A toy brand needs a mini pocket quadcopter drone for beginners. A large retail chain sells it as an impulse gift and reopens the price every year, so the aircraft must stay profitable after the first cut. The buyer flies it in living rooms, bumps walls, lands on carpet and then puts it in a pocket. Beginners want removable blade protection and removable landing supports; practised pilots fly without both. It must be simple to switch on, and its lights must show from above in a dim room.

The brand already has a 2.4 GHz hand controller and a charging lead with a 5 V USB Micro-B plug. The aircraft must work with both; neither is part of this job. Processes and suppliers are open.

| Need | Target or limit |
|---|---|
| Volume | 200,000 a year |
| Factory cost, with protection and supports, without controller and packing | US$6.50 |
| Flying mass, bare | 12 g |
| Payload, including protection and supports | 2 g |
| Size, bare, blades turning | within 70 × 70 × 25 mm |
| Size, fully fitted out | within 75 × 75 × 35 mm |
| Supply and hovering power | 3.7 V, 4 W |
| Hovering time, bare | 0.09 h |
| Recharge | 40 min, in rooms up to 35 °C |
| Control distance indoors | 20 m |
| Wall bump with protection on | 0.5 m/s, nothing touches a blade |
| Ground clearance on supports | 8 mm |
| Drop onto supports | 100 mm, nothing breaks |

# The design

**What twelve grams must do**

1. **Load cases.** Bare hover sets the energy; full throttle with 2 g aboard sets the thrust. In flight the structure is barely loaded, so bumps, landings and assembly size the plastic. I allow 12.7 g with guard and legs, and check that at the end.

**Getting it off the floor**

2. **Four fixed rotors.** A coaxial pair filling the 70 mm limit would sweep 3,850 mm², against 2,750 mm² for four 29.6 mm propellers, and need about 15% less air power. It also needs gears and a tilting linkage with its own drives. At US$6.50 the four rotors win: they steer by speed alone. Neighbours turn opposite ways, so their torques cancel.

3. **29.6 mm propellers on a 31.8 mm square.** This leaves 2.2 mm between discs. At equal thrust, torque grows with diameter and speed falls with its square.
   - 34 mm propellers would fill the envelope, but raise hovering torque from 0.12 to 0.14 mN m and the total draw to about 1.2 A. A 100 mAh cell then lasts 5 minutes, which is too short.
   - 25 mm propellers would hover near 48,000 rpm, which leaves the motor little speed to climb with.

4. **Direct drive by 6 × 12 mm brushed coreless motors.** Brushless motors would each need a three-phase driver; these need one MOSFET each. All four axes are alike:

| Case | Needs | Motor gives |
|---|---|---|
| Hover | 0.12 mN m, 34,000 rpm (estimate) | 0.12 / 0.57 + 0.05 = 0.26 A |
| Rated | 0.20 mN m, 47,000 rpm | 0.40 A at 3.7 V |
| Speeding up | 0.30 mN m | 0.58 A, within its 0.6 A |

   There is no reducer. The motor's two bronze bushes carry the propeller, whose pull is about 0.06 N at rated speed. That pull bends the arm by 0.06 N × 9.7 mm = 0.6 N mm beyond the screw, which is trivial.

**One board as the skeleton**

5. **An X-shaped flight board in 0.6 mm FR4.** The alternative is a 20 mm square board in a moulded frame. It needs longer motor leads and extra wires to four lights. The X wastes some panel area, but it puts the motor pads and LEDs on the arms. It is 20.5 mm across the waist and about 5.7 mm at its necks. The motors pass through 6.3 mm holes.

6. **The cell hangs under the middle.** The pouch is 7 × 15 × 17 mm. The tub's floor is 17.6 mm wide inside, and the screw posts clear the pouch's corners by about 0.25 mm. The pouch steps down at the rear, so the USB socket fits above the step. A 0.9 mm foam pad is squeezed into the 0.6 mm gap under the board; it holds the cell and gives way as the pouch swells. PET film insulates the pouch's top, and a second pad keeps its shoulder off the socket's steel.

**Closing it without weight**

7. **ABS canopy, PP lower shell.** The canopy is stiff and takes the screw threads. The lower shell must spring: at each arm's tip a strap moves 0.5 mm over a canopy tab. Its legs are 0.75 mm thick and bend over 3.6 mm, from their root to the bar's underside, which leaves the tab last, so the strain is 3 × 0.75 × 0.5 / (2 × 3.6²) = 4.3%. PP accepts that once or twice. Screws at the tips would collide with the motors, so the four screws sit 12.8 mm from the centre and the straps hold the ends.

8. **Walls of 1 mm and 0.8 mm.** Thinner walls would save about a gram, but we could not count on filling them. A 1 mm board would weigh 745 mm² × 0.4 mm × 1.85 mg/mm³ = 0.55 g more than the 0.6 mm one. The canopy reaches 0.4 mm deeper to meet the thin board, or its caps would sit on the motors; that costs about 0.1 g. For 12 g a filling study must still find 0.6 g in the walls.

9. **Motors held by shape.** Each can stands on a three-footed cage that grips it at 5.9 mm. The canopy's cap closes over its front with 0.15 mm of headroom. No glue or clips are needed.

**Power, charging and radio**

10. **Supply.** Hover takes 4 × 0.26 + 0.045 = 1.09 A. Peak is about 2.35 A, within the cell's 3 A. A P-channel MOSFET worked by the slide switch cuts motors and logic together, so the small switch carries no motor current. The protection board trips at 3.5 A. One held rotor draws 3.7 / 2.2 = 1.7 A and does not trip it; its 6.2 W could burn a finger or the shell. So a 0.05 Ω resistor at each motor's MOSFET shows the controller that motor's mean current, and it stops all motors when one stays above 0.6 A; a held-rotor test sets the delay. A rotor held at low throttle can stay under that limit and still take 0.6 × 3.7 = 2.2 W, so the test must cover that too.

11. **Charging at 0.2 A** through the Micro-B socket. The lower shell cradles the socket's mouth from both sides and below, so plug forces do not rest on solder alone. A thermistor stops the charge at 45 °C.

12. **A 30.5 mm wire antenna**, a quarter wave at 2.4 GHz, curls under the dome, where nothing can snag it.

**Beginner's fittings**

13. **A one-piece PP guard** snaps onto the four motor caps. At the outer sides its rim stands above the blades, so a wall must push it 3.7 mm before reaching a tip. The spokes pass the tips at 2.5 mm.

14. **Four PP legs** with struts 4 mm wide press into the screw posts, so they need no holes of their own. They lift the aircraft by 9 mm.

**How the pieces are made**

At 200,000 a year moulds pay back quickly.

- Canopy, lenses, propellers, guard and legs: injection moulded in two-plate moulds. The lenses are amber PS; propellers, guard and legs are PP. All need draft and walls that fill.
- Lower shell: injection moulded, with three slides for the tub's side windows.
- Flight board: two copper layers, parts on both faces, routed from a panel.
- Antenna: bent enamelled copper wire.
- Film and foam pads: die cut.
- Bought: motors, cell with protection board, switch, socket, 1 × 4 mm thread-forming screws, and the flight board's microcontroller, inertial sensor, 2.4 GHz radio and smaller parts.

**Assembly and service**

1. Populate the board and fit its switch and socket.
2. Stick film and pads to the cell, pass its two leads through the board and solder them from above. Solder the antenna.
3. Lay the canopy on its dome; drop in the lenses, then the board.
4. Push each motor through its hole into its cap. Run its two leads up the can's inner side and solder them under the arm.
5. Push on the lower shell until the straps snap, then drive the four screws.
6. Press on the propellers by hand of rotation. The shaft's end stops each hub 0.4 mm clear of the motor's nose.
7. The user adds guard and legs.

Propellers pull off for replacement. Motors and cell are soldered, because plugs cost money and mass; changing them means opening the aircraft and using an iron.

**Check against the brief**

| Target | Verdict |
|---|---|
| 200,000 a year | Not shown yet. Moulded, die-cut and panelled pieces suit it, but mould cavities, cycle times and a source for 800,000 motors a year must be settled |
| US$6.50 | Not costed. Served by brushed direct drive, one board, soldered leads and PP mouldings |
| 12 g bare | Missed: motors 5.2, cell 2.8, board 1.35, shells and lenses 2.75, propellers 0.3, small items 0.2 = 12.6 g. Guard and legs bring it to 13.6 g, over the 12.7 g allowance |
| 2 g payload | To be tested. An estimated 18 g of lift on a half-spent cell against 14.6 g is only 1.2 to 1 |
| 70 × 70 × 25 mm | Met: 61.4 × 61.4 × 19 mm |
| 75 × 75 × 35 mm | Met: 68.8 × 68.8 × 30.1 mm |
| 3.7 V, 4 W | Voltage met; power to be tested. 1.09 A × 3.7 V = 4.0 W, with no margin |
| 0.09 h | To be tested: 0.1 / 1.09 = 0.092 h, using the whole cell |
| 40 min, up to 35 °C | Missed in hot rooms. In a cool one 0.1 Ah / 0.2 A takes 30 min, and the taper at 4.2 V comes on top and must be timed. The thermistor should pause the charge above roughly 30 °C. A switching charger must hold the cell's warming to 45 − 35 = 10 °C; its coil adds cost |
| 20 m | To be tested; the antenna's matching needs trimming in the closed housing |
| Brand's hand controller | Open: the brand must supply its radio protocol before the radio is chosen |
| Simple to switch on | To be tried by beginners: one slide switch does it, but its lever stands only 0.55 mm out past the board |
| Lights from above | To be tested in a dim room: four amber lenses face up, but the LEDs' brightness isn't settled |
| 0.5 m/s bump | To be tested. At an estimated 0.9 N/mm the rim moves about 1.9 mm; the spokes' 2.5 mm gap is the place to watch. A guard 1 mm narrower all round would be a little stiffer and move 1.8 mm, but its gap would be only 1.5 mm |
| 8 mm clearance | Met under the aircraft: 9 mm. The legs' own pads hang 2 mm lower, at 7 mm; if the buyer counts them, the legs must grow by 1 mm |
| 100 mm drop | To be tested. The drop brings 13 mJ. Struts 1.7 mm wide would store an estimated 6 to 8 mJ before yield and might stay bent; at 4 mm they store at least 6 × 4 / 1.7 = 14 mJ, with little to spare, and only if all four land together. The pegs still need a sum for the higher force |

**Next steps**

1. Study how thin the walls can be and still fill, then model them; what follows still has 1 mm and 0.8 mm. Work out the force on the legs' pegs, and a landing on one leg.
2. Get the brand's radio protocol. Choose a switching charger, as what follows names none, and cost everything.
3. Release only once sensing, guard, struts and charger have passed their tests, and so have the lift with 2 g aboard, hovering power, hovering time, charging time, range, lights and switch. If the walls will not fill, ask the buyer about 12.6 g.

design.py (build123d, millimetres) builds the pieces and their assembly, and ends with product, the parts list, where each made piece names the folder of its shop programs. Its other words: bodies: what moves as one, the first standing still; joins: how the copies of a body hold; joints: a tree, each at 0 in the pose drawn; holds_by: the pair that keeps a setting, or hand, or load; stops: copies that meet at the end of a range; cables: drawn only; order: each copy with the way it comes from, and how far; show: about six seconds of the product at work; beside: lies by the product; yearly: how many are made in a year; spec: the ratings, loads, sizes and flows of such a product; drives: what moves each axis; tools: tool points with their payload; balances: it walks, flies, swims or balances.

FILE: design.py
"""Pocket Drone 124: a 12.6 g quadcopter with four direct-driven propellers, its clip-on guard and its landing legs."""

import functools
import math

from build123d import *

# The hand transmitter is a controller in a housing of its own, and is left out.
# Heights count from the soles of the feet. The nose points to -y. On an arm, u runs outward and v across.

# Airframe
MOTOR_XY = 15.9
ARM = MOTOR_XY * math.sqrt(2)
ARM_ANGLES = {"rear left": 45, "rear right": 135, "front right": 225, "front left": 315}
POD_R = 4.85
WAIST = 10.25  # half the width between two arms
HOLLOW_R = 15
BLEND_R = 1.5
BOARD_Z, BOARD_T = 9, 0.6
RIM_Z = BOARD_Z + BOARD_T
SCREW_U = 12.8
TAB_R, TAB_ARC, TAB_T, TAB_RAMP = 5.5, 40, 0.9, 0.35
LEAD_IN = 0.3

# Canopy
CANOPY_WALL = 1  # so that ABS fills it
DOME_Z, DOME_R = 15, 36
DOME_EDGE_Z, DOME_TAPER = 13.5, 0.04  # the dome's plan at that height, and how much it spreads for each mm below
DOME_PLAN = [(11.6, 0.75), (9.1, 1.55), (8.85, 3.1), (9.35, 4.85)]  # half a tongue and its flank, u and v
SPINE_Z, SHOULDER_Z, SHOULDER_U, SHOULDER_ROUND = 13.45, 12.1, 18.7, 0.5
SCOOP_Z, SCOOP_SLOPE, SCOOP_END = 11, 0.85, 138
CAP_D, CAP_Z, CAP_EYE, CAP_ROUND = 7.2, 14.1, 3.6, 0.4
CAP_SLOT_W, CAP_SLOT_Z = 1, 13.1
LIP_R, LIP_Z, LIP_ARC = 3.9, 13.2, 44  # on the outer side of each cap; the guard's collar latches under it
ARC_SLOT_R, ARC_SLOT_ARC = 3.9, 48  # in the shoulder, under the lip
VENT_PLAN = [(8.2, 0), (8.7, 1.45), (11, 1.55)]
VENT_Z = 12.2
WINDOW_PLAN = [(13.8, 0), (14.15, 1.3), (17.8, 1.05), (17.5, 0)]
BOSS_D, PILOT_D, PILOT_DEPTH = 2.7, 0.8, 2.75

# Lens
LENS_SINK, LENS_PLAY, LENS_LEDGE = 0.2, 0.1, 0.35
LED_U, LED_ROOM_W, LED_ROOM_H = 15.8, 1.3, 1

# Lower shell
SHELL_WALL = 0.8  # in PP, which fills this wall and lets the straps spring
KEEL_ROWS = [(BOARD_Z, 0, 0), (7, 0.2, 0.25), (4.6, 0.45, 1.1)]  # height, and how far the hollows and the pods draw in
BELLY_Z, BELLY_U, POD_FLOOR_Z, POD_FLOOR_U = 5, 10, 6.3, 18
TUB_Z, TUB_FLOOR_W, TUB_TOP_W, TUB_CORNER, TUB_ROUND = 0.4, 19, 20.3, 3, 0.7
POST_D = 3.2
POST_TIP_D = 2.2  # it bears on the board clear of the MOSFETs' solder joints
POST_BORE, SCREW_SEAT_Z, SCREW_HOLE = 2, 8, 1.2  # the bore takes a PH000 driver with a 1.5 shank
FOOT_D, FOOT_R, FOOT_ROUND, FOOT_ANGLES = 2.3, 3.3, 0.5, (0, 113, -113)
SPIDER_W, SPIDER_Z = 1.8, 0.1
STRAP_R, STRAP_T, STRAP_ARC, STRAP_GAP_ARC, STRAP_Z, STRAP_TOP = 5, 0.75, 82, 56, 8.6, 11.9
STRAP_ROOT_R, STRAP_ROOT_Z, STRAP_RELIEF_W = 4.45, POD_FLOOR_Z + SHELL_WALL, 1.8  # the legs stand free of the pod's wall down to here
STRAP_LEAD_IN = 0.4
STRAP_BAR_Z = RIM_Z + TAB_T + 0.2  # with play, so that it latches on a thick board too
PORT_Z0, PORT_Z1, PORT_W0, PORT_W1 = 2.7, 7.2, 2, 3.7
LEAD_WAY_W, LEAD_WAY_R = 3, 4.1  # takes the leads of a motor that stands 10 degrees askew

# Motor, 6 x 12 coreless; z = 0 is its front face
MOTOR_D, MOTOR_L, MOTOR_Z = 6, 12, 12.9
SHAFT_D, SHAFT_OUT = 0.8, 5
NOSE_D, NOSE_H = 2.2, 0.5
CAN_T, TUBE_D, TUBE_L, BUSH_D, BUSH_L = 0.25, 1.9, 8.6, 1.5, 1.2
BUSH_OUT = 0.3  # the inner bush stands out of the tube, and takes the propeller's pull on its end
MAGNET_D, MAGNET_L, WINDING_D, WINDING_BORE, WINDING_L = 4.2, 7.6, 5.2, 4.5, 8.8
ROTOR_GAP, DISC_T, COMMUTATOR_D, COMMUTATOR_L = 0.8, 0.6, 1.4, 1.4
END_CAP_T, END_CAP_H, LUG_W, LUG_H, BRUSH_T, BRUSH_W, BRUSH_REACH = 0.6, 1.9, 1.8, 0.9, 0.08, 0.5, 2.1
MOTOR_SEAT_D, MOTOR_HOLE_D, MOTOR_HEADROOM = 6.1, 6.3, 0.15  # in the mouldings, in the board and under the cap
MOTOR_GRIP, MOTOR_GRIP_H = 0.1, 1.8  # how much the feet spring apart, and over what height

# Propeller; z = 0 is the underside of its hub
PROP_Z, HUB_D, HUB_FOOT_D, HUB_H, HUB_VENT = 13.8, 2.8, 2.6, 5.2, 0.6
PROP_BORE, PROP_GRIP = 0.82, 0.7  # the bore, and the circle within its three crush ribs
PROP_SEAT_L = MOTOR_Z + SHAFT_OUT - PROP_Z  # the shaft's end stops the hub clear of the motor's nose
BLADE_Z = 2.9
BLADE_ROWS = [
    (0.7, 1.9, 29, 0.85), (2, 2.6, 28, 0.8), (4, 3.6, 24, 0.78), (6, 4.05, 20, 0.76), (8, 4.15, 18, 0.75), (10, 4, 16, 0.75),
    (12, 3.5, 15, 0.73), (13.3, 2.8, 14, 0.65), (14.2, 1.9, 13, 0.5), (14.65, 1.05, 13, 0.4), (14.8, 0.4, 13, 0.3)]
BLADE_EDGE, CAMBER, CAMBER_AT = 0.25, 0.06, 0.2  # the arch's height in chords, and its crest in half chords ahead of the middle
PROP_ANGLES = {"rear left": 137, "rear right": 45, "front right": 135, "front left": 45}
CLOCKWISE, ANTICLOCKWISE = ["rear right", "front left"], ["rear left", "front right"]  # neighbours are mirrored, so that their torques cancel

# Cell and rear fittings
CELL_W, CELL_L, CELL_H, CELL_ROUND, TERRACE_L, TERRACE_H = 15, 17, 7, 0.6, 3, 2.8  # pouch size 701517
PROTECTOR_W, PROTECTOR_H = 13, 1.8
CELL_Z = TUB_Z + SHELL_WALL
FILM_T = 0.2
FOAM_W, FOAM_L, FOAM_T = 9, 8, 0.9  # the board squeezes it by a third; it gives way as the pouch swells
FOAM_Z = CELL_Z + CELL_H + FILM_T
SHOULDER_PAD_H, SHOULDER_PAD_T = 3, 0.65  # the socket squeezes it by a third
SWITCH_Y, SWITCH_L, SWITCH_W, SWITCH_H = 7.9, 6.7, 2.6, 1.4
LEVER_W, LEVER_OUT, LEVER_T, LEVER_TRAVEL, SLIDER_L = 1.3, 1.6, 0.8, 1.5, 4
SOCKET_W, SOCKET_L, SOCKET_H, SOCKET_OUT, SOCKET_PLAY = 7.5, 5, 2.45, 0.7, 0.05  # its mouth stands out of the waist
SOCKET_Y = WAIST + SOCKET_OUT - SOCKET_L / 2
MOUTH_W, MOUTH_H, MOUTH_DEPTH, MOUTH_BEVEL, TONGUE_W, TONGUE_T = 6.9, 1.85, 3.5, 0.75, 5, 0.6  # USB 2.0 Micro-B
MOTOR_PAD_U, MOTOR_PAD_V, MOTOR_LEAD_D = 18.3, 1.3, 0.45
PLUS_SIDE = {"rear left": -1, "rear right": 1, "front right": -1, "front left": 1}  # the sign of v at each motor's plus pad
CELL_PLUS, CELL_MINUS, CELL_LEAD_D = (5.6, 6.3), (5.6, 8.2), 0.7
ANTENNA_D, ANTENNA_HOLE, ANTENNA_H, ANTENNA_KNEE = 0.5, 0.7, 3.9, 0.8  # its height counts from the board's underside
ANTENNA_R, ANTENNA_ARC, ANTENNA_TURN = 6.8, 220, 30
ANTENNA_FOOT = Rot(0, 0, ANTENNA_TURN) * Pos(-ANTENNA_KNEE, -ANTENNA_R)
SCREW_D, SCREW_PITCH, SCREW_L, HEAD_D, HEAD_H = 1, 0.35, 4, 1.7, 0.5  # 2.4 diameters of it stand in the boss

# Guard, at the heights that it has when fitted
COLLAR_BORE, COLLAR_D, COLLAR_GAP_ARC = 7.15, 8.9, 100  # each collar springs open by 0.1 on its cap
BARB_R, CATCH_PLAY = 3.2, 0.1  # two barbs in the collar latch in the cap's slots
GUARD_R, GUARD_T, GUARD_H, GUARD_NOTCH_R = 18.5, 0.9, 1.4, 1.2
GUARD_TOP = [(23, 17), (43, 21.6)]  # the rim's top rises outward: distance from the middle, height
SPOKE_ANGLE, SPOKE_W, SPOKE_H, SPOKE_KNEE, SPOKE_ELBOW = 30.5, 1.15, 1.8, 15.3, (17.3, 15.8)  # deep, to keep a wall off the blades

# Landing leg; z = 0 is the sole of the screw post
PAD_W, PAD_T, PEG_H, LEG_W = 2.8, 2, 3, 4
LEG_KNEE, LEG_DROP, KNEE_T, ANKLE_T, TOE_H = (6, -4.3), 9, 1.5, 1, 1
HEEL_H, HEEL_T = 2.4, 1.1  # lies against the post's outside, and takes the bending off the peg
PEG_PLAY, PEG_GRIP, PEG_RIB_W = 0.15, 0.2, 0.4  # of its core and of its four crush ribs

BESIDE_X = 78  # where the guard and the legs lie while they are not fitted


def on_arms(u=0, z=0):
    """A place on each arm, with x pointing outward."""
    return [Rot(0, 0, angle) * Pos(u, 0, z) for angle in ARM_ANGLES.values()]


def both_sides(half):
    """An outline from its half on the +v side."""
    return half + [(u, -v) for u, v in reversed(half) if v]


def plan(z, hollow_in=0, pod_in=0):
    """The X that board and shells share: four pods joined by four hollows, each drawn in by so much."""
    with BuildSketch(Plane.XY.offset(z)) as outline:
        Rectangle(2 * MOTOR_XY, 2 * MOTOR_XY)
        with PolarLocations(WAIST + HOLLOW_R, 4):
            Circle(HOLLOW_R + hollow_in, mode=Mode.SUBTRACT)
        with PolarLocations(ARM, 4, 45):
            Circle(POD_R - pod_in)
        necks = [v for v in outline.vertices() if WAIST * 1.5 < math.hypot(v.X, v.Y) < ARM + 0.5]
        fillet(necks, BLEND_R + pod_in)
    return outline.sketch


def sector(profile, arc):
    """A profile (radius, height) swept through an arc that lies evenly about +x."""
    with BuildPart() as swept:
        with BuildSketch(Plane.XZ.rotated((0, 0, -arc / 2))):
            Polygon(*profile, align=None)
        revolve(axis=Axis.Z, revolution_arc=arc)
    return swept.part


def band(r0, r1, z0, z1, arc):
    return sector([(r0, z0), (r1, z0), (r1, z1), (r0, z1)], arc)


def spine_z(u):
    """The height of an arm's back, a shallow arc from the middle to the pod."""
    return SPINE_Z - (SPINE_Z - SHOULDER_Z) * (u / SHOULDER_U) ** 2


def under_spine(drop):
    """All that lies below the arms' backs and the pods' shoulders."""
    with BuildPart() as below:
        with BuildSketch(Plane.XZ):
            with BuildLine():
                ThreePointArc(*[(u, spine_z(u) - drop) for u in (4, 12, SHOULDER_U)])
                Polyline((SHOULDER_U, SHOULDER_Z - drop), (32, SHOULDER_Z - drop), (32, 0), (4, 0), (4, spine_z(4) - drop))
            make_face()
        revolve(axis=Axis.Z)
    return below.part


@functools.cache
def canopy_form(inset=0):
    """The canopy as a solid, without its caps; with an inset, the room under it."""
    z0, z1 = RIM_Z - 0.2, DOME_Z + 0.5
    with BuildPart() as arms:
        slant = inset * math.hypot(1, SCOOP_SLOPE)
        reach = [(z, (z - SCOOP_Z) * SCOOP_SLOPE + slant) for z in (z0, SPINE_Z - inset)]
        loft([plan(z, a + 0.1, a) for z, a in reach], ruled=True)
        with Locations(on_arms(ARM)):
            add(band(0, POD_R + 0.6, z0, SPINE_Z, 2 * (SCOOP_END - 14 * inset)))
        add(under_spine(inset), mode=Mode.INTERSECT)
    with BuildPart() as dome:
        half = [(u - inset * 1.05, max(v - inset * (v < 2), min(v, 0.5))) for u, v in DOME_PLAN]  # the room reaches into the tongues
        corners = [(place * Pos(u, v)).position for place in on_arms() for u, v in sorted(both_sides(half), key=lambda p: p[1])]
        for z in (z0, z1):
            spread = 1 + DOME_TAPER * (DOME_EDGE_Z - z)
            with BuildSketch(Plane.XY.offset(z)):
                Polygon(*[(p.X * spread, p.Y * spread) for p in corners], align=None)
        loft(ruled=True)
        with Locations((0, 0, DOME_Z - DOME_R)):
            Sphere(DOME_R - inset, rotation=(90, 0, 0), mode=Mode.INTERSECT)
    with BuildPart() as form:
        add(arms.part)
        add(dome.part)
        loft([plan(RIM_Z, inset, inset), plan(z1, inset + 0.65, inset + 0.15)], ruled=True, mode=Mode.INTERSECT)
    return form.part


def canopy_top_cuts():
    """What opens upward: three vents in the dome and a window on each arm."""
    with BuildPart() as cuts:
        with BuildSketch(Plane.XY.offset(VENT_Z)):
            with PolarLocations(0, 3, 180, 270):
                Polygon(*both_sides(VENT_PLAN), align=None)
        extrude(amount=4)
        with BuildSketch(Plane.XY.offset(RIM_Z)):
            with Locations(on_arms()):
                Polygon(*both_sides(WINDOW_PLAN), align=None)
        extrude(amount=4)
    return cuts.part


def canopy_low_cuts():
    """What opens downward: the motors' seats, the slots in the caps and the switch's notch."""
    with BuildPart() as seat:
        with BuildSketch(Plane.XZ):
            r, under, roof = MOTOR_SEAT_D / 2, SHOULDER_Z - CANOPY_WALL, MOTOR_Z + MOTOR_HEADROOM
            Polygon((0, RIM_Z), (r + LEAD_IN, RIM_Z), (r + LEAD_IN, under), (r, under + LEAD_IN), (r, roof), (0, roof), align=None)
        revolve(axis=Axis.Z)
        with BuildSketch(Plane.XY.offset(RIM_Z)):
            Rectangle(CAP_SLOT_W, CAP_D + 0.3)
        extrude(amount=CAP_SLOT_Z - RIM_Z)
        inner, wall = MOTOR_D / 2 - 0.5, CAP_D / 2 - 0.05
        add(sector([(inner, RIM_Z), (ARC_SLOT_R, RIM_Z), (ARC_SLOT_R, LIP_Z), (wall, LIP_Z), (wall, SHOULDER_Z + 0.1), (inner, SHOULDER_Z + 0.1)], ARC_SLOT_ARC))
    with BuildPart() as cuts:
        with Locations(on_arms(ARM)):
            add(seat.part)
        with Locations((0, WAIST, RIM_Z)):  # clears the switch, with room for a fingernail at both ends of its travel
            Box(SWITCH_L + 0.4, 3.4, 2 * (SWITCH_H + 0.2))
    return cuts.part


@functools.cache
def make_canopy():
    with BuildPart() as cap:
        with BuildSketch(Plane.XY.offset(SHOULDER_Z - 0.4)):
            Circle(CAP_D / 2 + 0.03)
        extrude(amount=CAP_Z - SHOULDER_Z + 0.4, taper=1)
        fillet(cap.edges().group_by(Axis.Z)[-1], CAP_ROUND)
        with Locations((0, 0, CAP_Z)):
            Hole(CAP_EYE / 2)
    with BuildPart() as rounding:
        with BuildSketch(Plane.XZ.rotated((0, 0, -SCOOP_END - 3))):
            with Locations((POD_R - SHOULDER_ROUND, SHOULDER_Z - SHOULDER_ROUND + 0.02)):
                Rectangle(1, 1, align=Align.MIN)
                Circle(SHOULDER_ROUND, mode=Mode.SUBTRACT)
        revolve(axis=Axis.Z, revolution_arc=2 * (SCOOP_END + 3))
    with BuildPart() as canopy:
        add(canopy_form())
        with Locations(on_arms(ARM)):
            add(rounding.part, mode=Mode.SUBTRACT)
            add(cap.part)
            add(sector([(CAP_D / 2 - CAP_ROUND, LIP_Z), (LIP_R, LIP_Z), (LIP_R, LIP_Z + 0.2), (CAP_D / 2 - CAP_ROUND / 2, CAP_Z - 0.1), (CAP_D / 2 - CAP_ROUND, CAP_Z - 0.1)], LIP_ARC))
            # The tab's underside is ramped, to lead it past the strap.
            add(sector([(POD_R - 0.4, RIM_Z), (TAB_R - TAB_RAMP, RIM_Z), (TAB_R, RIM_Z + TAB_RAMP), (TAB_R, RIM_Z + TAB_T), (POD_R - 0.4, RIM_Z + TAB_T)], TAB_ARC))
        add(canopy_form(CANOPY_WALL), mode=Mode.SUBTRACT)
        with Locations(on_arms(SCREW_U, RIM_Z)):  # screw bosses
            Cylinder(BOSS_D / 2, PILOT_DEPTH, align=(Align.CENTER, Align.CENTER, Align.MIN))
            Cylinder(PILOT_D / 2, 2 * PILOT_DEPTH, mode=Mode.SUBTRACT)
        add(canopy_low_cuts(), mode=Mode.SUBTRACT)
        add(canopy_top_cuts(), mode=Mode.SUBTRACT)
    return canopy.part


def lens_room():
    """The tunnel that the lens leaves free for the LED."""
    with BuildPart() as room:
        Box(8, LED_ROOM_W, 2 * LED_ROOM_H)
    return room.part


def make_lens():
    """Stands on the board astride an LED, and shows in the arm's window. z = 0 is the board's top, x = 0 the LED."""
    window = [(u - LED_U, v) for u, v in both_sides(WINDOW_PLAN)]
    from_arm = on_arms(LED_U, RIM_Z)[0].inverse()
    with BuildPart() as saddle:
        with BuildSketch():
            (u0, v0), (u1, v1) = WINDOW_PLAN[1:3]
            Polygon(*both_sides([(u0 + 0.3 - LED_U, v0 + LENS_LEDGE), (u1 - 0.4 - LED_U, v1 + LENS_LEDGE)]), align=None)
        extrude(amount=3)
        add(from_arm * canopy_form(CANOPY_WALL + LENS_PLAY), mode=Mode.INTERSECT)
    with BuildPart() as lens:
        with BuildSketch():
            Polygon(*window, align=None)
            offset(amount=-LENS_PLAY, kind=Kind.INTERSECTION)
        extrude(amount=4)
        add(from_arm * under_spine(LENS_SINK), mode=Mode.INTERSECT)
        add(saddle.part)
        add(lens_room(), mode=Mode.SUBTRACT)
    return lens.part


@functools.cache
def hull_form(inset=0):
    """Tub and arms of the lower shell as a solid; with an inset, the room in them."""
    with BuildPart() as keel:
        loft([plan(z, hollow + inset, pod + inset) for z, hollow, pod in KEEL_ROWS])
        with BuildSketch(Plane.XZ):
            belly = [(0, BELLY_Z), (BELLY_U, BELLY_Z), (POD_FLOOR_U, POD_FLOOR_Z), (32, POD_FLOOR_Z)]
            Polygon((0, 0), (32, 0), *[(u, z + inset) for u, z in reversed(belly)], align=None)
        revolve(axis=Axis.Z, mode=Mode.SUBTRACT)
    with BuildPart() as tub:
        for z, w in ((TUB_Z + inset, TUB_FLOOR_W + inset * 0.2), (BOARD_Z, TUB_TOP_W)):
            with BuildSketch(Plane.XY.offset(z)):
                RectangleRounded(w - 2 * inset, w - 2 * inset, TUB_CORNER)
        loft(ruled=True)
        fillet(tub.edges().group_by(Axis.Z)[0], TUB_ROUND - inset / 2)
        add(keel.part)
    return tub.part


def port(y0, y1):
    """The tapered window in the tub's front wall, between two depths."""
    with BuildPart() as opening:
        with BuildSketch(Plane.XZ.offset(y0)):
            Polygon((PORT_W0 / 2, PORT_Z0), (PORT_W1 / 2, PORT_Z1), (-PORT_W1 / 2, PORT_Z1), (-PORT_W0 / 2, PORT_Z0), align=None)
        extrude(amount=y1 - y0)
    return opening.part


def make_cage():
    """Three round feet that stand about a motor, tied under it."""
    with BuildPart() as cage:
        with BuildSketch():
            with Locations([Rot(0, 0, a) * Pos(FOOT_R, 0) for a in FOOT_ANGLES]):
                Circle(FOOT_D / 2 - 0.05)
        extrude(amount=BOARD_Z, taper=-0.6)
        fillet(cage.edges().group_by(Axis.Z)[0], FOOT_ROUND)
        with BuildSketch(Plane.XY.offset(SPIDER_Z)):
            Circle(SPIDER_W * 0.75)
            with Locations([Rot(0, 0, a) * Pos(FOOT_R / 2, 0) for a in FOOT_ANGLES]):
                Rectangle(FOOT_R, SPIDER_W)
        extrude(amount=MOTOR_Z - MOTOR_L - SPIDER_Z)
    return cage.part


def make_strap():
    """The loop at an arm's tip. Its bar springs 0.5 over the canopy's tab on two legs 3.6 long: about 4.3% strain."""
    r0, r1, root = STRAP_R, STRAP_R + STRAP_T, STRAP_ROOT_R
    with BuildPart() as strap:
        add(sector([(root - 0.5, POD_FLOOR_Z + 0.1), (root - 0.05, POD_FLOOR_Z + 0.1), (root + STRAP_T + 0.05, STRAP_ROOT_Z - 0.2), (r1, STRAP_Z), (r1, STRAP_TOP - 0.1), (r1 - 0.1, STRAP_TOP),
                    (r0 + STRAP_LEAD_IN, STRAP_TOP), (r0, STRAP_TOP - 0.5), (r0, STRAP_Z + 0.2), (root, STRAP_ROOT_Z), (root - 0.5, STRAP_ROOT_Z)], 180))
        for arc, top, mode in ((STRAP_ARC, STRAP_TOP, Mode.INTERSECT), (STRAP_GAP_ARC, STRAP_BAR_Z, Mode.SUBTRACT)):  # the legs' flanks have draft
            with BuildSketch(Plane.XY.offset(POD_FLOOR_Z)):
                Polygon(*both_sides([(2 * r1, 2 * r1 * math.tan(math.radians(arc / 2))), (0, 0)]), align=None)
            extrude(amount=top - POD_FLOOR_Z, taper=0.8, mode=mode)
    return strap.part


def strap_reliefs():
    """The pod's wall is left out behind each leg of a strap."""
    with BuildPart() as reliefs:
        with BuildSketch(Plane.XY.offset(STRAP_ROOT_Z)):
            with Locations([place * Rot(0, 0, way * (STRAP_ARC + STRAP_GAP_ARC) / 4) * Pos(MOTOR_D / 2, 0) for place in on_arms(ARM) for way in (1, -1)]):
                Rectangle(STRAP_R + 0.2 - MOTOR_D / 2, STRAP_RELIEF_W, align=(Align.MIN, Align.CENTER))
        extrude(amount=BOARD_Z - STRAP_ROOT_Z)
    return reliefs.part


def socket_cradle():
    """The notch in the rear wall; it holds the socket's mouth from both sides and from below"""
    with BuildPart() as notch:
        with Locations((0, WAIST, BOARD_Z)):
            Box(SOCKET_W + 2 * SOCKET_PLAY, 3, 2 * (SOCKET_H + SOCKET_PLAY))
    return notch.part


def motor_wells():
    """The motors' seats in the cages, each with a way for its leads."""
    with BuildPart() as well:
        with BuildSketch(Plane.YZ):
            r, floor = MOTOR_SEAT_D / 2, MOTOR_Z - MOTOR_L
            grip = MOTOR_D / 2 - MOTOR_GRIP / 2  # straight where the feet hold the can, drafted above
            Polygon((0, floor), (grip, floor), (grip, floor + MOTOR_GRIP_H), (r - 0.04, floor + MOTOR_GRIP_H + LEAD_IN), (r + 0.03, BOARD_Z - LEAD_IN), (r + LEAD_IN, BOARD_Z),
                    (0, BOARD_Z), align=None)
        revolve(axis=Axis.Z)
        with BuildSketch(Plane.XY.offset(BELLY_Z)):
            with Locations((-LEAD_WAY_R / 2, 0)):
                RectangleRounded(LEAD_WAY_R, LEAD_WAY_W, 0.4)
        extrude(amount=BOARD_Z - BELLY_Z)
    with BuildPart() as wells:
        with Locations(on_arms(ARM)):
            add(well.part)
    return wells.part


@functools.cache
def make_lower_shell():
    with BuildPart() as post:
        with BuildSketch(Plane.XZ):
            r, bore = POST_D / 2, POST_BORE / 2
            Polygon((bore + 0.15, 0), (r - 0.15, 0), (r - 0.05, 0.15), (r + 0.01, BELLY_Z + 0.9), (r - 0.02, SCREW_SEAT_Z - 0.2), (BOSS_D / 2 + 0.03, SCREW_SEAT_Z + 0.4),
                    (POST_TIP_D / 2, BOARD_Z), (SCREW_HOLE / 2, BOARD_Z), (SCREW_HOLE / 2, SCREW_SEAT_Z), (bore - 0.08, SCREW_SEAT_Z), (bore, 0.15), align=None)
        revolve(axis=Axis.Z)
    with BuildPart() as shell:
        add(hull_form())
        add(hull_form(SHELL_WALL), mode=Mode.SUBTRACT)
        with Locations(on_arms(SCREW_U)):
            Cylinder((POST_D + POST_BORE) / 4, 2 * BOARD_Z, mode=Mode.SUBTRACT)
            add(post.part)
        add(strap_reliefs(), mode=Mode.SUBTRACT)
        with Locations(on_arms(ARM)):
            add(make_cage())
            add(make_strap())
        add(motor_wells(), mode=Mode.SUBTRACT)
        with PolarLocations(0, 3, -90, 270):
            add(port(WAIST - 2.5, WAIST + 1), mode=Mode.SUBTRACT)
        add(socket_cradle(), mode=Mode.SUBTRACT)
    return shell.part


def board_outline():
    with BuildSketch() as tab:
        root, tip = math.radians(TAB_ARC / 2 + 8), math.radians(TAB_ARC / 2 - 2)
        Polygon(*both_sides([((POD_R - 0.3) * math.cos(root), (POD_R - 0.3) * math.sin(root)), (TAB_R, TAB_R * math.tan(tip))]), align=None)
        Circle(STRAP_R + STRAP_LEAD_IN - 0.15, mode=Mode.INTERSECT)  # no further out than the strap's lead-in rides up
    with BuildSketch() as outline:
        add(plan(0))
        with PolarLocations(ARM, 4, 45):
            add(tab.sketch)
            Circle(MOTOR_HOLE_D / 2, mode=Mode.SUBTRACT)
        with PolarLocations(SCREW_U, 4, 45):
            Circle(SCREW_HOLE / 2, mode=Mode.SUBTRACT)
    return outline.sketch


def make_flight_board():
    with BuildPart() as board:
        extrude(board_outline(), BOARD_T)
        with Locations(ANTENNA_FOOT):
            Hole(ANTENNA_HOLE / 2)
    return board.part


def make_antenna():
    """A quarter wave of enamelled wire; it rises from the board and curls close under the dome, away from the cell"""
    with BuildPart() as antenna:
        with BuildLine():
            stem = Line((0, 0, 0), (0, 0, ANTENNA_H - ANTENNA_KNEE))
            knee = TangentArc(stem @ 1, (ANTENNA_KNEE, 0, ANTENNA_H), tangent=stem % 1)
            end = math.radians(ANTENNA_ARC)
            TangentArc(knee @ 1, knee @ 1 + Vector(math.sin(end), 1 - math.cos(end)) * ANTENNA_R, tangent=knee % 1)
        with BuildSketch():
            Circle(ANTENNA_D / 2)
        sweep()
    return antenna.part


def blade_section(radius, chord, angle, thick, hand):
    """A cambered section, flat or slightly rounded below; hand is +1 where the leading edge lies toward +y."""
    rise, half = math.tan(math.radians(angle)), chord / 2
    at = lambda along, up: (hand * along, BLADE_Z + along * rise + up)
    edge = BLADE_EDGE / 2
    with BuildSketch(Plane.YZ.offset(radius)) as section:
        with BuildLine():
            Spline(at(half, edge), at(CAMBER_AT * half, CAMBER * chord + thick / 2), at(-half, edge))
            Line(at(-half, edge), at(-half, -edge))
            Spline(at(-half, -edge), at(CAMBER_AT * half, CAMBER * chord - thick / 2), at(half, -edge))
            Line(at(half, -edge), at(half, edge))
        make_face()
    return section.sketch


@functools.cache
def make_propeller(hand):
    with BuildPart() as blade:
        loft([blade_section(*row, hand) for row in BLADE_ROWS])
    with BuildPart() as propeller:
        with BuildSketch(Plane.XZ):
            with BuildLine():
                r, grip, vent = HUB_D / 2, PROP_GRIP / 2, HUB_VENT / 2
                crown = RadiusArc((vent, HUB_H), (r, HUB_H - 1.35), r)
                Polyline(crown @ 1, (r, BLADE_Z - 0.8), (HUB_FOOT_D / 2, 0), (grip + 0.25, 0), (vent - 0.1, 0.6), (vent - 0.1, PROP_SEAT_L), crown @ 0)
            make_face()
        revolve(axis=Axis.Z)
        with BuildSketch():
            Circle(PROP_BORE / 2)
            RegularPolygon(grip, 3, major_radius=False, mode=Mode.INTERSECT)
        extrude(amount=PROP_SEAT_L, mode=Mode.SUBTRACT)
        with PolarLocations(0, 2):
            add(blade.part)
    return propeller.part


def make_propeller_cw():
    return make_propeller(-1)


def make_propeller_ccw():
    return make_propeller(1)


def make_motor_can():
    """Drawn can with its nose and the tube that carries magnet and bushes."""
    r = MOTOR_D / 2
    with BuildPart() as can:
        with BuildSketch(Plane.XZ):
            Polygon((BUSH_D / 2, NOSE_H), (NOSE_D / 2, NOSE_H), (NOSE_D / 2, 0), (r - 0.3, 0), (r, -0.3), (r, -MOTOR_L), (r - CAN_T, -MOTOR_L), (r - CAN_T, -0.4),
                    (TUBE_D / 2, -0.4), (TUBE_D / 2, -TUBE_L), (BUSH_D / 2, -TUBE_L), align=None)
        revolve(axis=Axis.Z)
        with Locations((-r, 0, -MOTOR_L)):
            Box(2, LUG_W, 2 * LUG_H, mode=Mode.SUBTRACT)
    return can.part


def make_sleeve(outside, bore, length):
    with BuildPart() as sleeve:
        with BuildSketch():
            Circle(outside / 2)
            Circle(bore / 2, mode=Mode.SUBTRACT)
        extrude(amount=length)
    return sleeve.part


def make_motor_magnet():
    return make_sleeve(MAGNET_D, TUBE_D, MAGNET_L)


def make_motor_bush():
    return make_sleeve(BUSH_D, SHAFT_D + 0.04, BUSH_L)


def make_motor_winding():
    return make_sleeve(WINDING_D, WINDING_BORE, WINDING_L)


def make_motor_end_cap():
    """Closes the can, takes the shaft's end and carries the brushes; the leads leave at its lug. z = 0 is its outer face."""
    r = MOTOR_D / 2 - CAN_T
    with BuildPart() as cap:
        with BuildSketch():
            Circle(r)
        extrude(amount=END_CAP_H)
        with BuildSketch(Plane.XY.offset(END_CAP_T)):
            Circle(BRUSH_REACH)
        extrude(amount=END_CAP_H, mode=Mode.SUBTRACT)
        with BuildSketch():
            with Locations((-r, 0)):
                Rectangle(1, LUG_W)
            Circle(MOTOR_D / 2, mode=Mode.INTERSECT)
        extrude(amount=LUG_H)
    return cap.part


def make_motor_brush():
    """A leaf that runs from the end cap's wall past the commutator. z = 0 is its lower edge."""
    with BuildPart() as brush:
        with BuildSketch():
            with Locations((0.6 - BRUSH_REACH, (COMMUTATOR_D + BRUSH_T) / 2)):
                Rectangle(2 * BRUSH_REACH, BRUSH_T)
            Circle(BRUSH_REACH, mode=Mode.INTERSECT)
        extrude(amount=BRUSH_W)
    return brush.part


def make_motor_commutator():
    """The disc that carries the winding, with the commutator below it. z = 0 is the disc's underside."""
    with BuildPart() as commutator:
        add(make_sleeve(WINDING_BORE, SHAFT_D, DISC_T))
        with Locations((0, 0, -COMMUTATOR_L)):
            add(make_sleeve(COMMUTATOR_D, SHAFT_D, COMMUTATOR_L))
    return commutator.part


def make_motor_shaft():
    with BuildPart() as shaft:
        with BuildSketch(Plane.XY.offset(SHAFT_OUT)):
            Circle(SHAFT_D / 2)
        extrude(amount=END_CAP_T + 0.02 - MOTOR_L - SHAFT_OUT)
        chamfer(shaft.edges().filter_by(GeomType.CIRCLE), 0.1)
    return shaft.part


def make_cell():
    """Rectangular pouch, with a step at the rear where it is sealed."""
    with BuildPart() as cell:
        with BuildSketch():
            RectangleRounded(CELL_W, CELL_L, CELL_ROUND + 0.1)
        extrude(amount=CELL_H)
        fillet(cell.edges().group_by(Axis.Z)[0], CELL_ROUND)
        with Locations((0, CELL_L / 2, CELL_H)):
            Box(CELL_W, 2 * TERRACE_L, 2 * (CELL_H - TERRACE_H), mode=Mode.SUBTRACT)
    return cell.part


def make_protection_board():
    """Cuts the cell off when it is flat, overfull or overloaded; it lies under tape on the pouch's step."""
    with BuildPart() as protector:
        with BuildSketch():
            Rectangle(PROTECTOR_W, TERRACE_L)
        extrude(amount=PROTECTOR_H)
        fillet(protector.edges().filter_by(Axis.X).group_by(Axis.Z)[-1], 0.3)
    return protector.part


def make_sheet(width, length, thickness):
    with BuildPart() as sheet:
        with BuildSketch():
            RectangleRounded(width, length, CELL_ROUND)
        extrude(amount=thickness)
    return sheet.part


def make_insulator():
    """Covers the pouch's top."""
    return make_sheet(CELL_W, CELL_L - TERRACE_L, FILM_T)


def make_cell_pad():
    """Double-sided foam tape: it holds the cell to the board and beds it on the tub's floor."""
    return make_sheet(FOAM_W, FOAM_L, FOAM_T)


def make_shoulder_pad():
    """Foam tape on the pouch's shoulder, which it keeps off the socket's steel."""
    return make_sheet(FOAM_W, SHOULDER_PAD_H, SHOULDER_PAD_T)


def make_switch_body():
    """Side-operated SPDT slide switch of the PCM12 pattern; z = 0 is the board's top."""
    with BuildPart() as body:
        with BuildSketch():
            Rectangle(SWITCH_L, SWITCH_W)
        extrude(amount=SWITCH_H)
        with Locations((0, 0, SWITCH_H / 2)):
            Box(SLIDER_L + LEVER_TRAVEL, SWITCH_W / 2 + 0.1, LEVER_T + 0.1, mode=Mode.SUBTRACT)
            Box(LEVER_W + LEVER_TRAVEL + 0.2, SWITCH_W, LEVER_T + 0.1, align=(Align.CENTER, Align.MIN, Align.CENTER), mode=Mode.SUBTRACT)
    return body.part


def make_switch_lever():
    with BuildPart() as lever:
        Box(SLIDER_L, SWITCH_W / 2, LEVER_T)
        Box(LEVER_W, SWITCH_W / 2 + LEVER_OUT, LEVER_T, align=(Align.CENTER, Align.MIN, Align.CENTER))
    return lever.part


def make_charge_socket():
    """USB 2.0 Micro-B receptacle without flange; it hangs under z = 0 with its mouth toward +y."""
    half, top = MOUTH_W / 2, (MOUTH_H - SOCKET_H) / 2
    with BuildPart() as socket:
        with BuildSketch():
            Rectangle(SOCKET_W, SOCKET_L)
        extrude(amount=-SOCKET_H)
        with BuildSketch(Plane.XZ.offset(-SOCKET_L / 2)):
            side = [(half - MOUTH_BEVEL, top), (half, top - MOUTH_BEVEL), (half, top - MOUTH_H)]
            Polygon(*side, *[(-x, z) for x, z in reversed(side)], align=None)
        extrude(amount=MOUTH_DEPTH, mode=Mode.SUBTRACT)
        with Locations((0, -LEAD_IN, top - MOUTH_H + LEAD_IN + TONGUE_T / 2)):
            Box(TONGUE_W, SOCKET_L - 4 * LEAD_IN, TONGUE_T)
    return socket.part


def make_screw():
    with BuildPart() as screw:
        with BuildSketch(Plane.XZ):
            Polygon((0, HEAD_H), (HEAD_D / 2 - 0.2, HEAD_H), (HEAD_D / 2, HEAD_H - 0.2), (HEAD_D / 2, 0), (SCREW_D / 2, 0), (SCREW_D / 2, 0.2 - SCREW_L),
                    (SCREW_D / 2 - 0.2, -SCREW_L), (0, -SCREW_L), align=None)
        revolve(axis=Axis.Z)
        with BuildSketch(Plane.XY.offset(HEAD_H)):
            Rectangle(SCREW_D, 0.25)
            Rectangle(0.25, SCREW_D)
        extrude(amount=-0.35, mode=Mode.SUBTRACT)
    return screw.part


def under_guard_rim(drop):
    """All that lies below the guard's rim, which rises from its notches to its corners."""
    (r0, z0), (r1, z1) = GUARD_TOP
    with BuildPart() as below:
        with BuildSketch(Plane.XZ):
            Polygon((0, 0), (0, z0 - drop), (r0, z0 - drop), (r1, z1 - drop), (r1 + 30, z1 - drop), (r1 + 30, 0), align=None)
        revolve(axis=Axis.Z)
    return below.part


def guard_lobes(inset):
    with BuildSketch(Plane.XY.offset(CAP_Z)) as lobes:
        Rectangle(2 * MOTOR_XY, 2 * MOTOR_XY)
        with PolarLocations(ARM, 4, 45):
            Circle(GUARD_R - inset)
        fillet([v for v in lobes.vertices() if min(abs(v.X), abs(v.Y)) < 0.01], GUARD_NOTCH_R + inset)
    return lobes.sketch


def make_collar():
    """Open ring that springs down over a motor cap and latches at three places. It comes off when its ends are spread."""
    bore, rim, top = COLLAR_BORE / 2, COLLAR_D / 2, CAP_SLOT_Z - CATCH_PLAY
    with BuildPart() as collar:
        add(sector([(bore + LEAD_IN, SHOULDER_Z), (rim, SHOULDER_Z), (rim, CAP_Z - 0.15), (rim - 0.15, CAP_Z), (bore, CAP_Z), (bore, SHOULDER_Z + LEAD_IN)], 360 - COLLAR_GAP_ARC))
        add(band(BARB_R, LIP_R + CATCH_PLAY / 2, LIP_Z - CATCH_PLAY, CAP_Z, ARC_SLOT_ARC + 2), mode=Mode.SUBTRACT)  # the ledge under the cap's lip
        for way in (1, -1):
            with BuildSketch(Plane.YZ):
                Polygon(*[(way * r, z) for r, z in ((bore + LEAD_IN, SHOULDER_Z), (bore + LEAD_IN, top), (BARB_R, top), (BARB_R, top - 0.2))], align=None)
            extrude(amount=CAP_SLOT_W / 2 - CATCH_PLAY, both=True)
    return collar.part


@functools.cache
def make_guard():
    (r, z), top = SPOKE_ELBOW, GUARD_TOP[1][1] + 1
    with BuildPart() as spoke:
        with BuildSketch(Plane.XZ):
            low, high, outer = SHOULDER_Z, SHOULDER_Z + SPOKE_H, GUARD_R - 0.1
            Polygon((COLLAR_D / 2 - 0.3, low), (SPOKE_KNEE + 1, low), (outer, z - 0.7), (GUARD_R - 0.02, top), (r + 0.2, top), (r, z), (SPOKE_KNEE, high), (COLLAR_D / 2 - 0.3, high), align=None)
        extrude(amount=SPOKE_W, both=True)
        with BuildSketch(Plane.XY.offset(SHOULDER_Z)):  # its flanks have draft
            Rectangle(3 * GUARD_R, SPOKE_W)
        extrude(amount=top - SHOULDER_Z, taper=-0.7, mode=Mode.INTERSECT)
    with BuildPart() as guard:
        extrude(guard_lobes(0), top - CAP_Z)
        extrude(guard_lobes(GUARD_T), top - CAP_Z, mode=Mode.SUBTRACT)
        add(under_guard_rim(GUARD_H), mode=Mode.SUBTRACT)
        with Locations([place * Rot(0, 0, way * SPOKE_ANGLE) for place in on_arms(ARM) for way in (1, -1)]):
            add(spoke.part)
        add(under_guard_rim(0), mode=Mode.INTERSECT)
        with Locations(on_arms(ARM)):
            add(make_collar())
    return guard.part


def make_landing_leg():
    (x, z), r, heel = LEG_KNEE, (POST_BORE + PEG_GRIP) / 2, POST_D / 2
    with BuildPart() as peg:  # presses into a screw post
        with BuildSketch(Plane.XZ):
            Polygon((0, 0), (r, 0), (r, PEG_H - 2 * LEAD_IN), (r - LEAD_IN, PEG_H), (0, PEG_H), align=None)
        revolve(axis=Axis.Z)
        with BuildSketch():
            Circle((POST_BORE - PEG_PLAY) / 2)
            with PolarLocations(0, 2, 0, 180):
                Rectangle(PAD_W, PEG_RIB_W)
        extrude(amount=PEG_H, mode=Mode.INTERSECT)
    with BuildPart() as leg:
        with BuildSketch(Plane.XZ):  # the strut tapers from the post to the knee, as its bending does
            Polygon((0, 0), (heel, 0), (heel, HEEL_H - LEAD_IN), (heel + LEAD_IN, HEEL_H), (heel + HEEL_T - LEAD_IN, HEEL_H), (heel + HEEL_T + LEAD_IN, -LEAD_IN),
                    (x + KNEE_T / 2, z + KNEE_T / 4), (x + ANKLE_T / 2, -LEG_DROP), (x - ANKLE_T / 2, -LEG_DROP), (x - KNEE_T / 2, z - KNEE_T / 4), (heel + LEAD_IN, -PAD_T), (0, -PAD_T), align=None)
        extrude(amount=LEG_W / 2, both=True)
        with Locations((0, 0, -PAD_T / 2)):
            Box(PAD_W, PAD_W, PAD_T)
        with Locations((x, 0, TOE_H / 2 - LEG_DROP)):
            Box(ANKLE_T + 0.5, LEG_W, TOE_H)
        add(peg.part)
    return leg.part


def on_arm(name, u, v, z):
    return list((Rot(0, 0, ARM_ANGLES[name]) * Pos(u, v, z)).position)

if __name__ == "__main__":
    motors = on_arms(ARM, MOTOR_Z)
    hubs = {name: Location(on_arm(name, ARM, 0, PROP_Z), (0, 0, PROP_ANGLES[name])) for name in ARM_ANGLES}
    disc_z = -ROTOR_GAP - WINDING_L
    lens, screw, leg = make_lens(), make_screw(), make_landing_leg()
    can, magnet, bush, end_cap, brush = make_motor_can(), make_motor_magnet(), make_motor_bush(), make_motor_end_cap(), make_motor_brush()
    shaft, winding, commutator = make_motor_shaft(), make_motor_winding(), make_motor_commutator()
    assembly = Compound(children=[
        Location((0, 0, 0)) * make_lower_shell(),  # Lower shell-1
        Location((0, 0, 0)) * make_canopy(),  # Canopy-1
        Location((0, 0, BOARD_Z)) * make_flight_board(),  # Flight board-1
        Pos(0, 0, BOARD_Z) * ANTENNA_FOOT * make_antenna(),  # Antenna-1
        *[place * lens for place in on_arms(LED_U, RIM_Z)],  # Arm lens
        Location((0, 0, CELL_Z)) * make_cell(),  # Cell-1
        Location((0, (CELL_L - TERRACE_L) / 2, CELL_Z + TERRACE_H)) * make_protection_board(),  # Protection board-1
        Location((0, -TERRACE_L / 2, CELL_Z + CELL_H)) * make_insulator(),  # Insulator-1
        Location((0, -TERRACE_L / 2, FOAM_Z)) * make_cell_pad(),  # Cell pad-1
        Location((0, CELL_L / 2 - TERRACE_L, CELL_Z + TERRACE_H + PROTECTOR_H + SHOULDER_PAD_H / 2), (-90, 0, 0)) * make_shoulder_pad(),  # Shoulder pad-1
        Location((0, SWITCH_Y, RIM_Z)) * make_switch_body(),  # Switch body-1
        Location((-LEVER_TRAVEL / 2, SWITCH_Y, RIM_Z + SWITCH_H / 2)) * make_switch_lever(),  # Switch lever-1
        Location((0, SOCKET_Y, BOARD_Z)) * make_charge_socket(),  # Charge socket-1
        *[place * Rot(180, 0, 0) * screw for place in on_arms(SCREW_U, SCREW_SEAT_Z)],  # Screw
        *[place * can for place in motors],  # Motor can
        *[place * Pos(0, 0, -TUBE_L) * magnet for place in motors],  # Motor magnet
        *[place * Pos(0, 0, z) * bush for place in motors for z in (NOSE_H - BUSH_L, -TUBE_L - BUSH_OUT)],  # Motor bush
        *[place * Pos(0, 0, -MOTOR_L) * end_cap for place in motors],  # Motor end cap
        *[place * Location((0, 0, disc_z - COMMUTATOR_L + 0.2), (0, 0, turn)) * brush for place in motors for turn in (0, 180)],  # Motor brush
        *[place * shaft for place in motors],  # Motor shaft
        *[place * Pos(0, 0, disc_z) * winding for place in motors],  # Motor winding
        *[place * Pos(0, 0, disc_z) * commutator for place in motors],  # Motor commutator
        *[hubs[name] * make_propeller_cw() for name in CLOCKWISE],  # Propeller CW
        *[hubs[name] * make_propeller_ccw() for name in ANTICLOCKWISE],  # Propeller CCW
        Location((BESIDE_X, 0, -SHOULDER_Z)) * make_guard(),  # Guard-1
        *[Pos(BESIDE_X, 0, LEG_W / 2) * place * Rot(90, 0, 0) * leg for place in on_arms(4)],  # Landing leg
    ])


# The motor's constant is 0.57 mN m an ampere, and it idles at 0.05 A.
MOTOR = "coreless motor 6 x 12, shaft 0.8, 3.7 V, 0.6 A, 60000 rpm unloaded, 2.2 ohm"
CELL = "lithium polymer pouch cell 701517, 3.7 V, 100 mAh, 30 C, charge 2 C, with protection board that trips at 3.5 A"
SWITCH = "slide switch SPDT PCM12, side lever, 0.3 A"
NUMBER = {name: k for k, name in enumerate(ARM_ANGLES, 1)}
PROPELLER = {name: f"Propeller {hand}-{k}" for hand, names in (("CW", CLOCKWISE), ("CCW", ANTICLOCKWISE)) for k, name in enumerate(names, 1)}
UP, DOWN = [0, 0, 1], [0, 0, -1]


def stator(k):
    return [f"Motor {part}-{k}" for part in ("can", "magnet", "end cap")] + [f"Motor {part}-{n}" for part in ("bush", "brush") for n in (2 * k - 1, 2 * k)]


def rotor(k):
    return [f"Motor {part}-{k}" for part in ("shaft", "winding", "commutator")]


def copies(piece):
    return [f"{piece}-{k}" for k in NUMBER.values()]


def motor_lead(name, side):
    """From the end cap's lug up the can's inner side to its pad under the arm."""
    plus, minus = ("red", "blue") if name in CLOCKWISE else ("white", "black")
    colour = plus if side == PLUS_SIDE[name] else minus
    way = [((ARM - MOTOR_D / 2 - 0.05, side * 0.5, MOTOR_Z - MOTOR_L + LUG_H / 2), (-0.5, 0, 1)), ((ARM - MOTOR_D / 2 - 0.4, side * 0.5, 3.5), (0, 0, 1)),
           ((ARM - MOTOR_D / 2 - 0.45, side * 0.6, POD_FLOOR_Z + 0.5), (0, 0, 1)), ((MOTOR_PAD_U, side * MOTOR_PAD_V, BOARD_Z), (-0.6, side * 0.2, 1))]
    return {"d": MOTOR_LEAD_D, "finish": f"{colour} plastic", "through": [["airframe", on_arm(name, *at), on_arm(name, *heading)] for at, heading in way]}


def cell_lead(pad, colour):
    """From the end of the protection board up to its hole, beside the socket."""
    x, y = pad
    way = [([x + 0.3, min(y, CELL_L / 2 - CELL_LEAD_D), CELL_Z + TERRACE_H + PROTECTOR_H], UP), ([x, y, BOARD_Z], UP)]
    return {"d": CELL_LEAD_D, "finish": f"{colour} plastic", "through": [["airframe", at, heading] for at, heading in way]}


product = {
    "name": "Pocket Drone 124 nano quadcopter",
    "yearly": 200000,
    "pieces": {
        "Lower shell": {"folder": "lower_shell", "material": "PP", "finish": "white plastic"},
        "Canopy": {"folder": "canopy", "material": "ABS", "finish": "black plastic"},
        "Flight board": {"folder": "flight_board", "material": "FR4", "finish": "#a89a70 plastic"},
        "Antenna": {"folder": "antenna", "material": "copper", "finish": "copper"},
        "Arm lens": {"folder": "arm_lens", "material": "PS", "finish": "#e09a30 plastic"},
        "Insulator": {"folder": "insulator", "material": "PET", "finish": "white plastic"},
        "Cell pad": {"folder": "cell_pad", "material": "foam", "finish": "dark grey foam"},
        "Shoulder pad": {"folder": "shoulder_pad", "material": "foam", "finish": "dark grey foam"},
        "Propeller CW": {"folder": "propeller_cw", "material": "PP", "finish": "white plastic"},
        "Propeller CCW": {"folder": "propeller_ccw", "material": "PP", "finish": "white plastic"},
        "Guard": {"folder": "guard", "material": "PP", "finish": "white plastic"},
        "Landing leg": {"folder": "landing_leg", "material": "PP", "finish": "white plastic"},
        "Cell": {"bought": CELL, "material": "foil pouch, lithium polymer", "finish": "silver foil", "grams": 2.6},
        "Protection board": {"bought": CELL, "material": "circuit board under polyimide tape", "finish": "yellow tape", "grams": 0.2},
        "Switch body": {"bought": SWITCH, "material": "steel", "finish": "nickel", "grams": 0.04},
        "Switch lever": {"bought": SWITCH, "material": "PA6", "finish": "black plastic", "grams": 0.01},
        "Charge socket": {"bought": "USB Micro-B receptacle Molex 47346-1001, 1.8 A, 10000 matings", "material": "stainless steel", "finish": "nickel", "grams": 0.2},
        "Screw": {"bought": "thread-forming screw 1 x 4, pan head, cross recess", "material": "steel", "finish": "nickel", "grams": 0.03,
                  "threads": [{"male": True, "d": SCREW_D, "pitch": -SCREW_PITCH, "from": [0, 0, 0], "to": [0, 0, -SCREW_L]}]},
        "Motor can": {"bought": MOTOR, "material": "steel, nickel plated", "finish": "nickel", "grams": 0.45},
        "Motor magnet": {"bought": MOTOR, "material": "NdFeB", "finish": "dark grey paint", "grams": 0.52},
        "Motor bush": {"bought": MOTOR, "material": "sintered bronze", "finish": "bronze", "grams": 0.01},
        "Motor end cap": {"bought": MOTOR, "material": "PA6", "finish": "light grey plastic", "grams": 0.03},
        "Motor brush": {"bought": MOTOR, "material": "phosphor bronze", "finish": "brass", "grams": 0.001},
        "Motor shaft": {"bought": MOTOR, "material": "stainless steel", "finish": "steel", "grams": 0.06},
        "Motor winding": {"bought": MOTOR, "material": "copper", "finish": "copper", "grams": 0.2},
        "Motor commutator": {"bought": MOTOR, "material": "PA6", "finish": "brass", "grams": 0.02},
    },
    "bodies": {"airframe": [], **{f"{name} rotor": rotor(k) + [PROPELLER[name]] for name, k in NUMBER.items()}, "switch lever": ["Switch lever-1"]},
    "joins": [
        ["Canopy-1", "Lower shell-1", "snap"],
        ["Insulator-1", "Cell-1", "glue"],  # the film is self-adhesive
        ["Cell pad-1", "Insulator-1", "glue"],
        ["Cell pad-1", "Flight board-1", "glue"],
        ["Shoulder pad-1", "Cell-1", "glue"],
        ["Antenna-1", "Flight board-1", "solder"],
        ["Switch body-1", "Flight board-1", "solder"],
        ["Charge socket-1", "Flight board-1", "solder"],
        *[[can, "Lower shell-1", "press"] for can in copies("Motor can")],
        *[[PROPELLER[name], f"Motor shaft-{k}", "press"] for name, k in NUMBER.items()],
    ],
    "joints": [
        *[{"name": name, "type": "hinge", "on": "airframe", "moves": f"{name} rotor", "at": on_arm(name, ARM, 0, MOTOR_Z), "axis": DOWN if name in CLOCKWISE else UP} for name in NUMBER],
        {"name": "power switch", "type": "slide", "on": "airframe", "moves": "switch lever", "at": [0, SWITCH_Y, RIM_Z + SWITCH_H / 2], "axis": [1, 0, 0],
         "range": [0, LEVER_TRAVEL], "holds_by": ["Switch lever-1", "Switch body-1"]},
    ],
    "stops": [{"joint": "power switch", "at": at, "between": ["Switch lever-1", "Switch body-1"]} for at in (0, LEVER_TRAVEL)],
    # On 3.7 V a motor gives 0.2 mN m at 47,000 rpm and 0.4 A; its peak takes 0.58 A.
    # Hovering takes about 34,000 rpm, 0.12 mN m and 0.26 A a motor. On a half-spent cell full throttle gives 42,000 rpm and lifts 18 g or more in all.
    "drives": [{"joint": name, "by": [f"Motor can-{k}", f"Motor shaft-{k}"], "rated": 0.0002, "peak": 0.0003, "speed": 47000 * 6} for name, k in NUMBER.items()],
    "tools": [{"on": "Lower shell-1", "at": [0, 0, TUB_Z], "payload_kg": 0.002}],  # guard and legs, which hang on the caps and posts, as one load in the middle
    "balances": True,
    "beside": ["Guard-1", *copies("Landing leg")],
    # VBAT: the cell, 3.7 V, 3 A at 30 C, by its red and black leads to BT1; 1.1 A hovering, 1.8 A at full throttle, 2.35 A with all four motors at their peak.
    #   The controller ramps the throttle to keep to that peak; if all rotors are held, the protection board cuts the cell off.
    #   Resistors R1 to R4, 0.05 ohm from the sources of Q1 to Q4 to ground, show it each motor's mean current; it stops all motors when one stays above 0.6 A.
    # VBUS: 5 V from socket J2 to charger U5, which gives the cell 0.2 A up to 4.2 V, and nothing while its thermistor reads over 45 deg C.
    # VSW: VBAT behind MOSFET Q5 (12 A), whose gate the slide switch works. With the switch off, motors and logic are both without supply.
    #   Motors 1 to 4, 0.6 A each: low-side MOSFETs Q1 to Q4 (5.7 A), a pair of leads each from pads J3 to J6. They have no brake or encoder.
    # +3V0: regulator U4, 300 mA, from VSW; 45 mA for the microcontroller, the inertial sensor, the radio and four LEDs, all on the board.
    "cables": [*[motor_lead(name, side) for name in NUMBER for side in (1, -1)], cell_lead(CELL_PLUS, "red"), cell_lead(CELL_MINUS, "black")],
    "order": [
        {"group": "battery", "steps": [
            {"put": ["Cell-1", "Protection board-1"]},
            {"put": ["Insulator-1"], "from": UP, "travel": 3},
            {"put": ["Cell pad-1"], "from": UP, "travel": 3},
            {"put": ["Shoulder pad-1"], "from": [0, 1, 0], "travel": 5}]},
        {"group": "electrics", "steps": [
            {"put": ["Flight board-1"]},
            {"put": ["Switch body-1", "Switch lever-1"], "from": UP, "travel": 5},
            {"put": ["Charge socket-1"], "from": DOWN, "travel": 5},
            {"put": ["@battery"], "from": DOWN, "travel": 12},  # its leads go through the board, and are soldered from above
            {"put": ["Antenna-1"], "from": UP, "travel": 5}]},
        {"put": ["Canopy-1"]},  # it lies on its dome until the screws are in; the ways are those of the upright aircraft
        {"put": copies("Arm lens"), "from": DOWN, "travel": 6},
        {"put": ["@electrics"], "from": DOWN, "travel": 12},
        *[{"put": stator(k) + rotor(k), "from": DOWN, "travel": 12} for k in NUMBER.values()],  # each stands in its cap while its leads are soldered
        {"put": ["Lower shell-1"], "from": DOWN, "travel": 15},
        {"put": copies("Screw"), "from": DOWN, "travel": 14},
        {"put": list(PROPELLER.values()), "from": UP, "travel": 6},
        {"put": ["Guard-1", *copies("Landing leg")], "from": UP, "travel": 10},
    ],
    "show": [
        {"move": {"power switch": LEVER_TRAVEL}, "seconds": 0.5},
        {"light": True, "seconds": 0.5},
        {"move": {name: 360 for name in NUMBER}, "seconds": 1, "steady": True},  # armed, idling
        {"move": {name: 1800 for name in NUMBER}, "seconds": 2, "steady": True},  # climb: all four alike
        {"move": {name: 2880 if name in CLOCKWISE else 2340 for name in NUMBER}, "seconds": 1, "steady": True},  # yaw: one diagonal leads
        {"move": {name: (2880 if name in CLOCKWISE else 2340) + (1440 if "rear" in name else 900) for name in NUMBER}, "seconds": 1.5, "steady": True},  # forward: the rear pair leads
    ],
    "spec": {"grams": 13.6, "volts": 3.7, "watts": 4, "run_hours": 0.09},
}
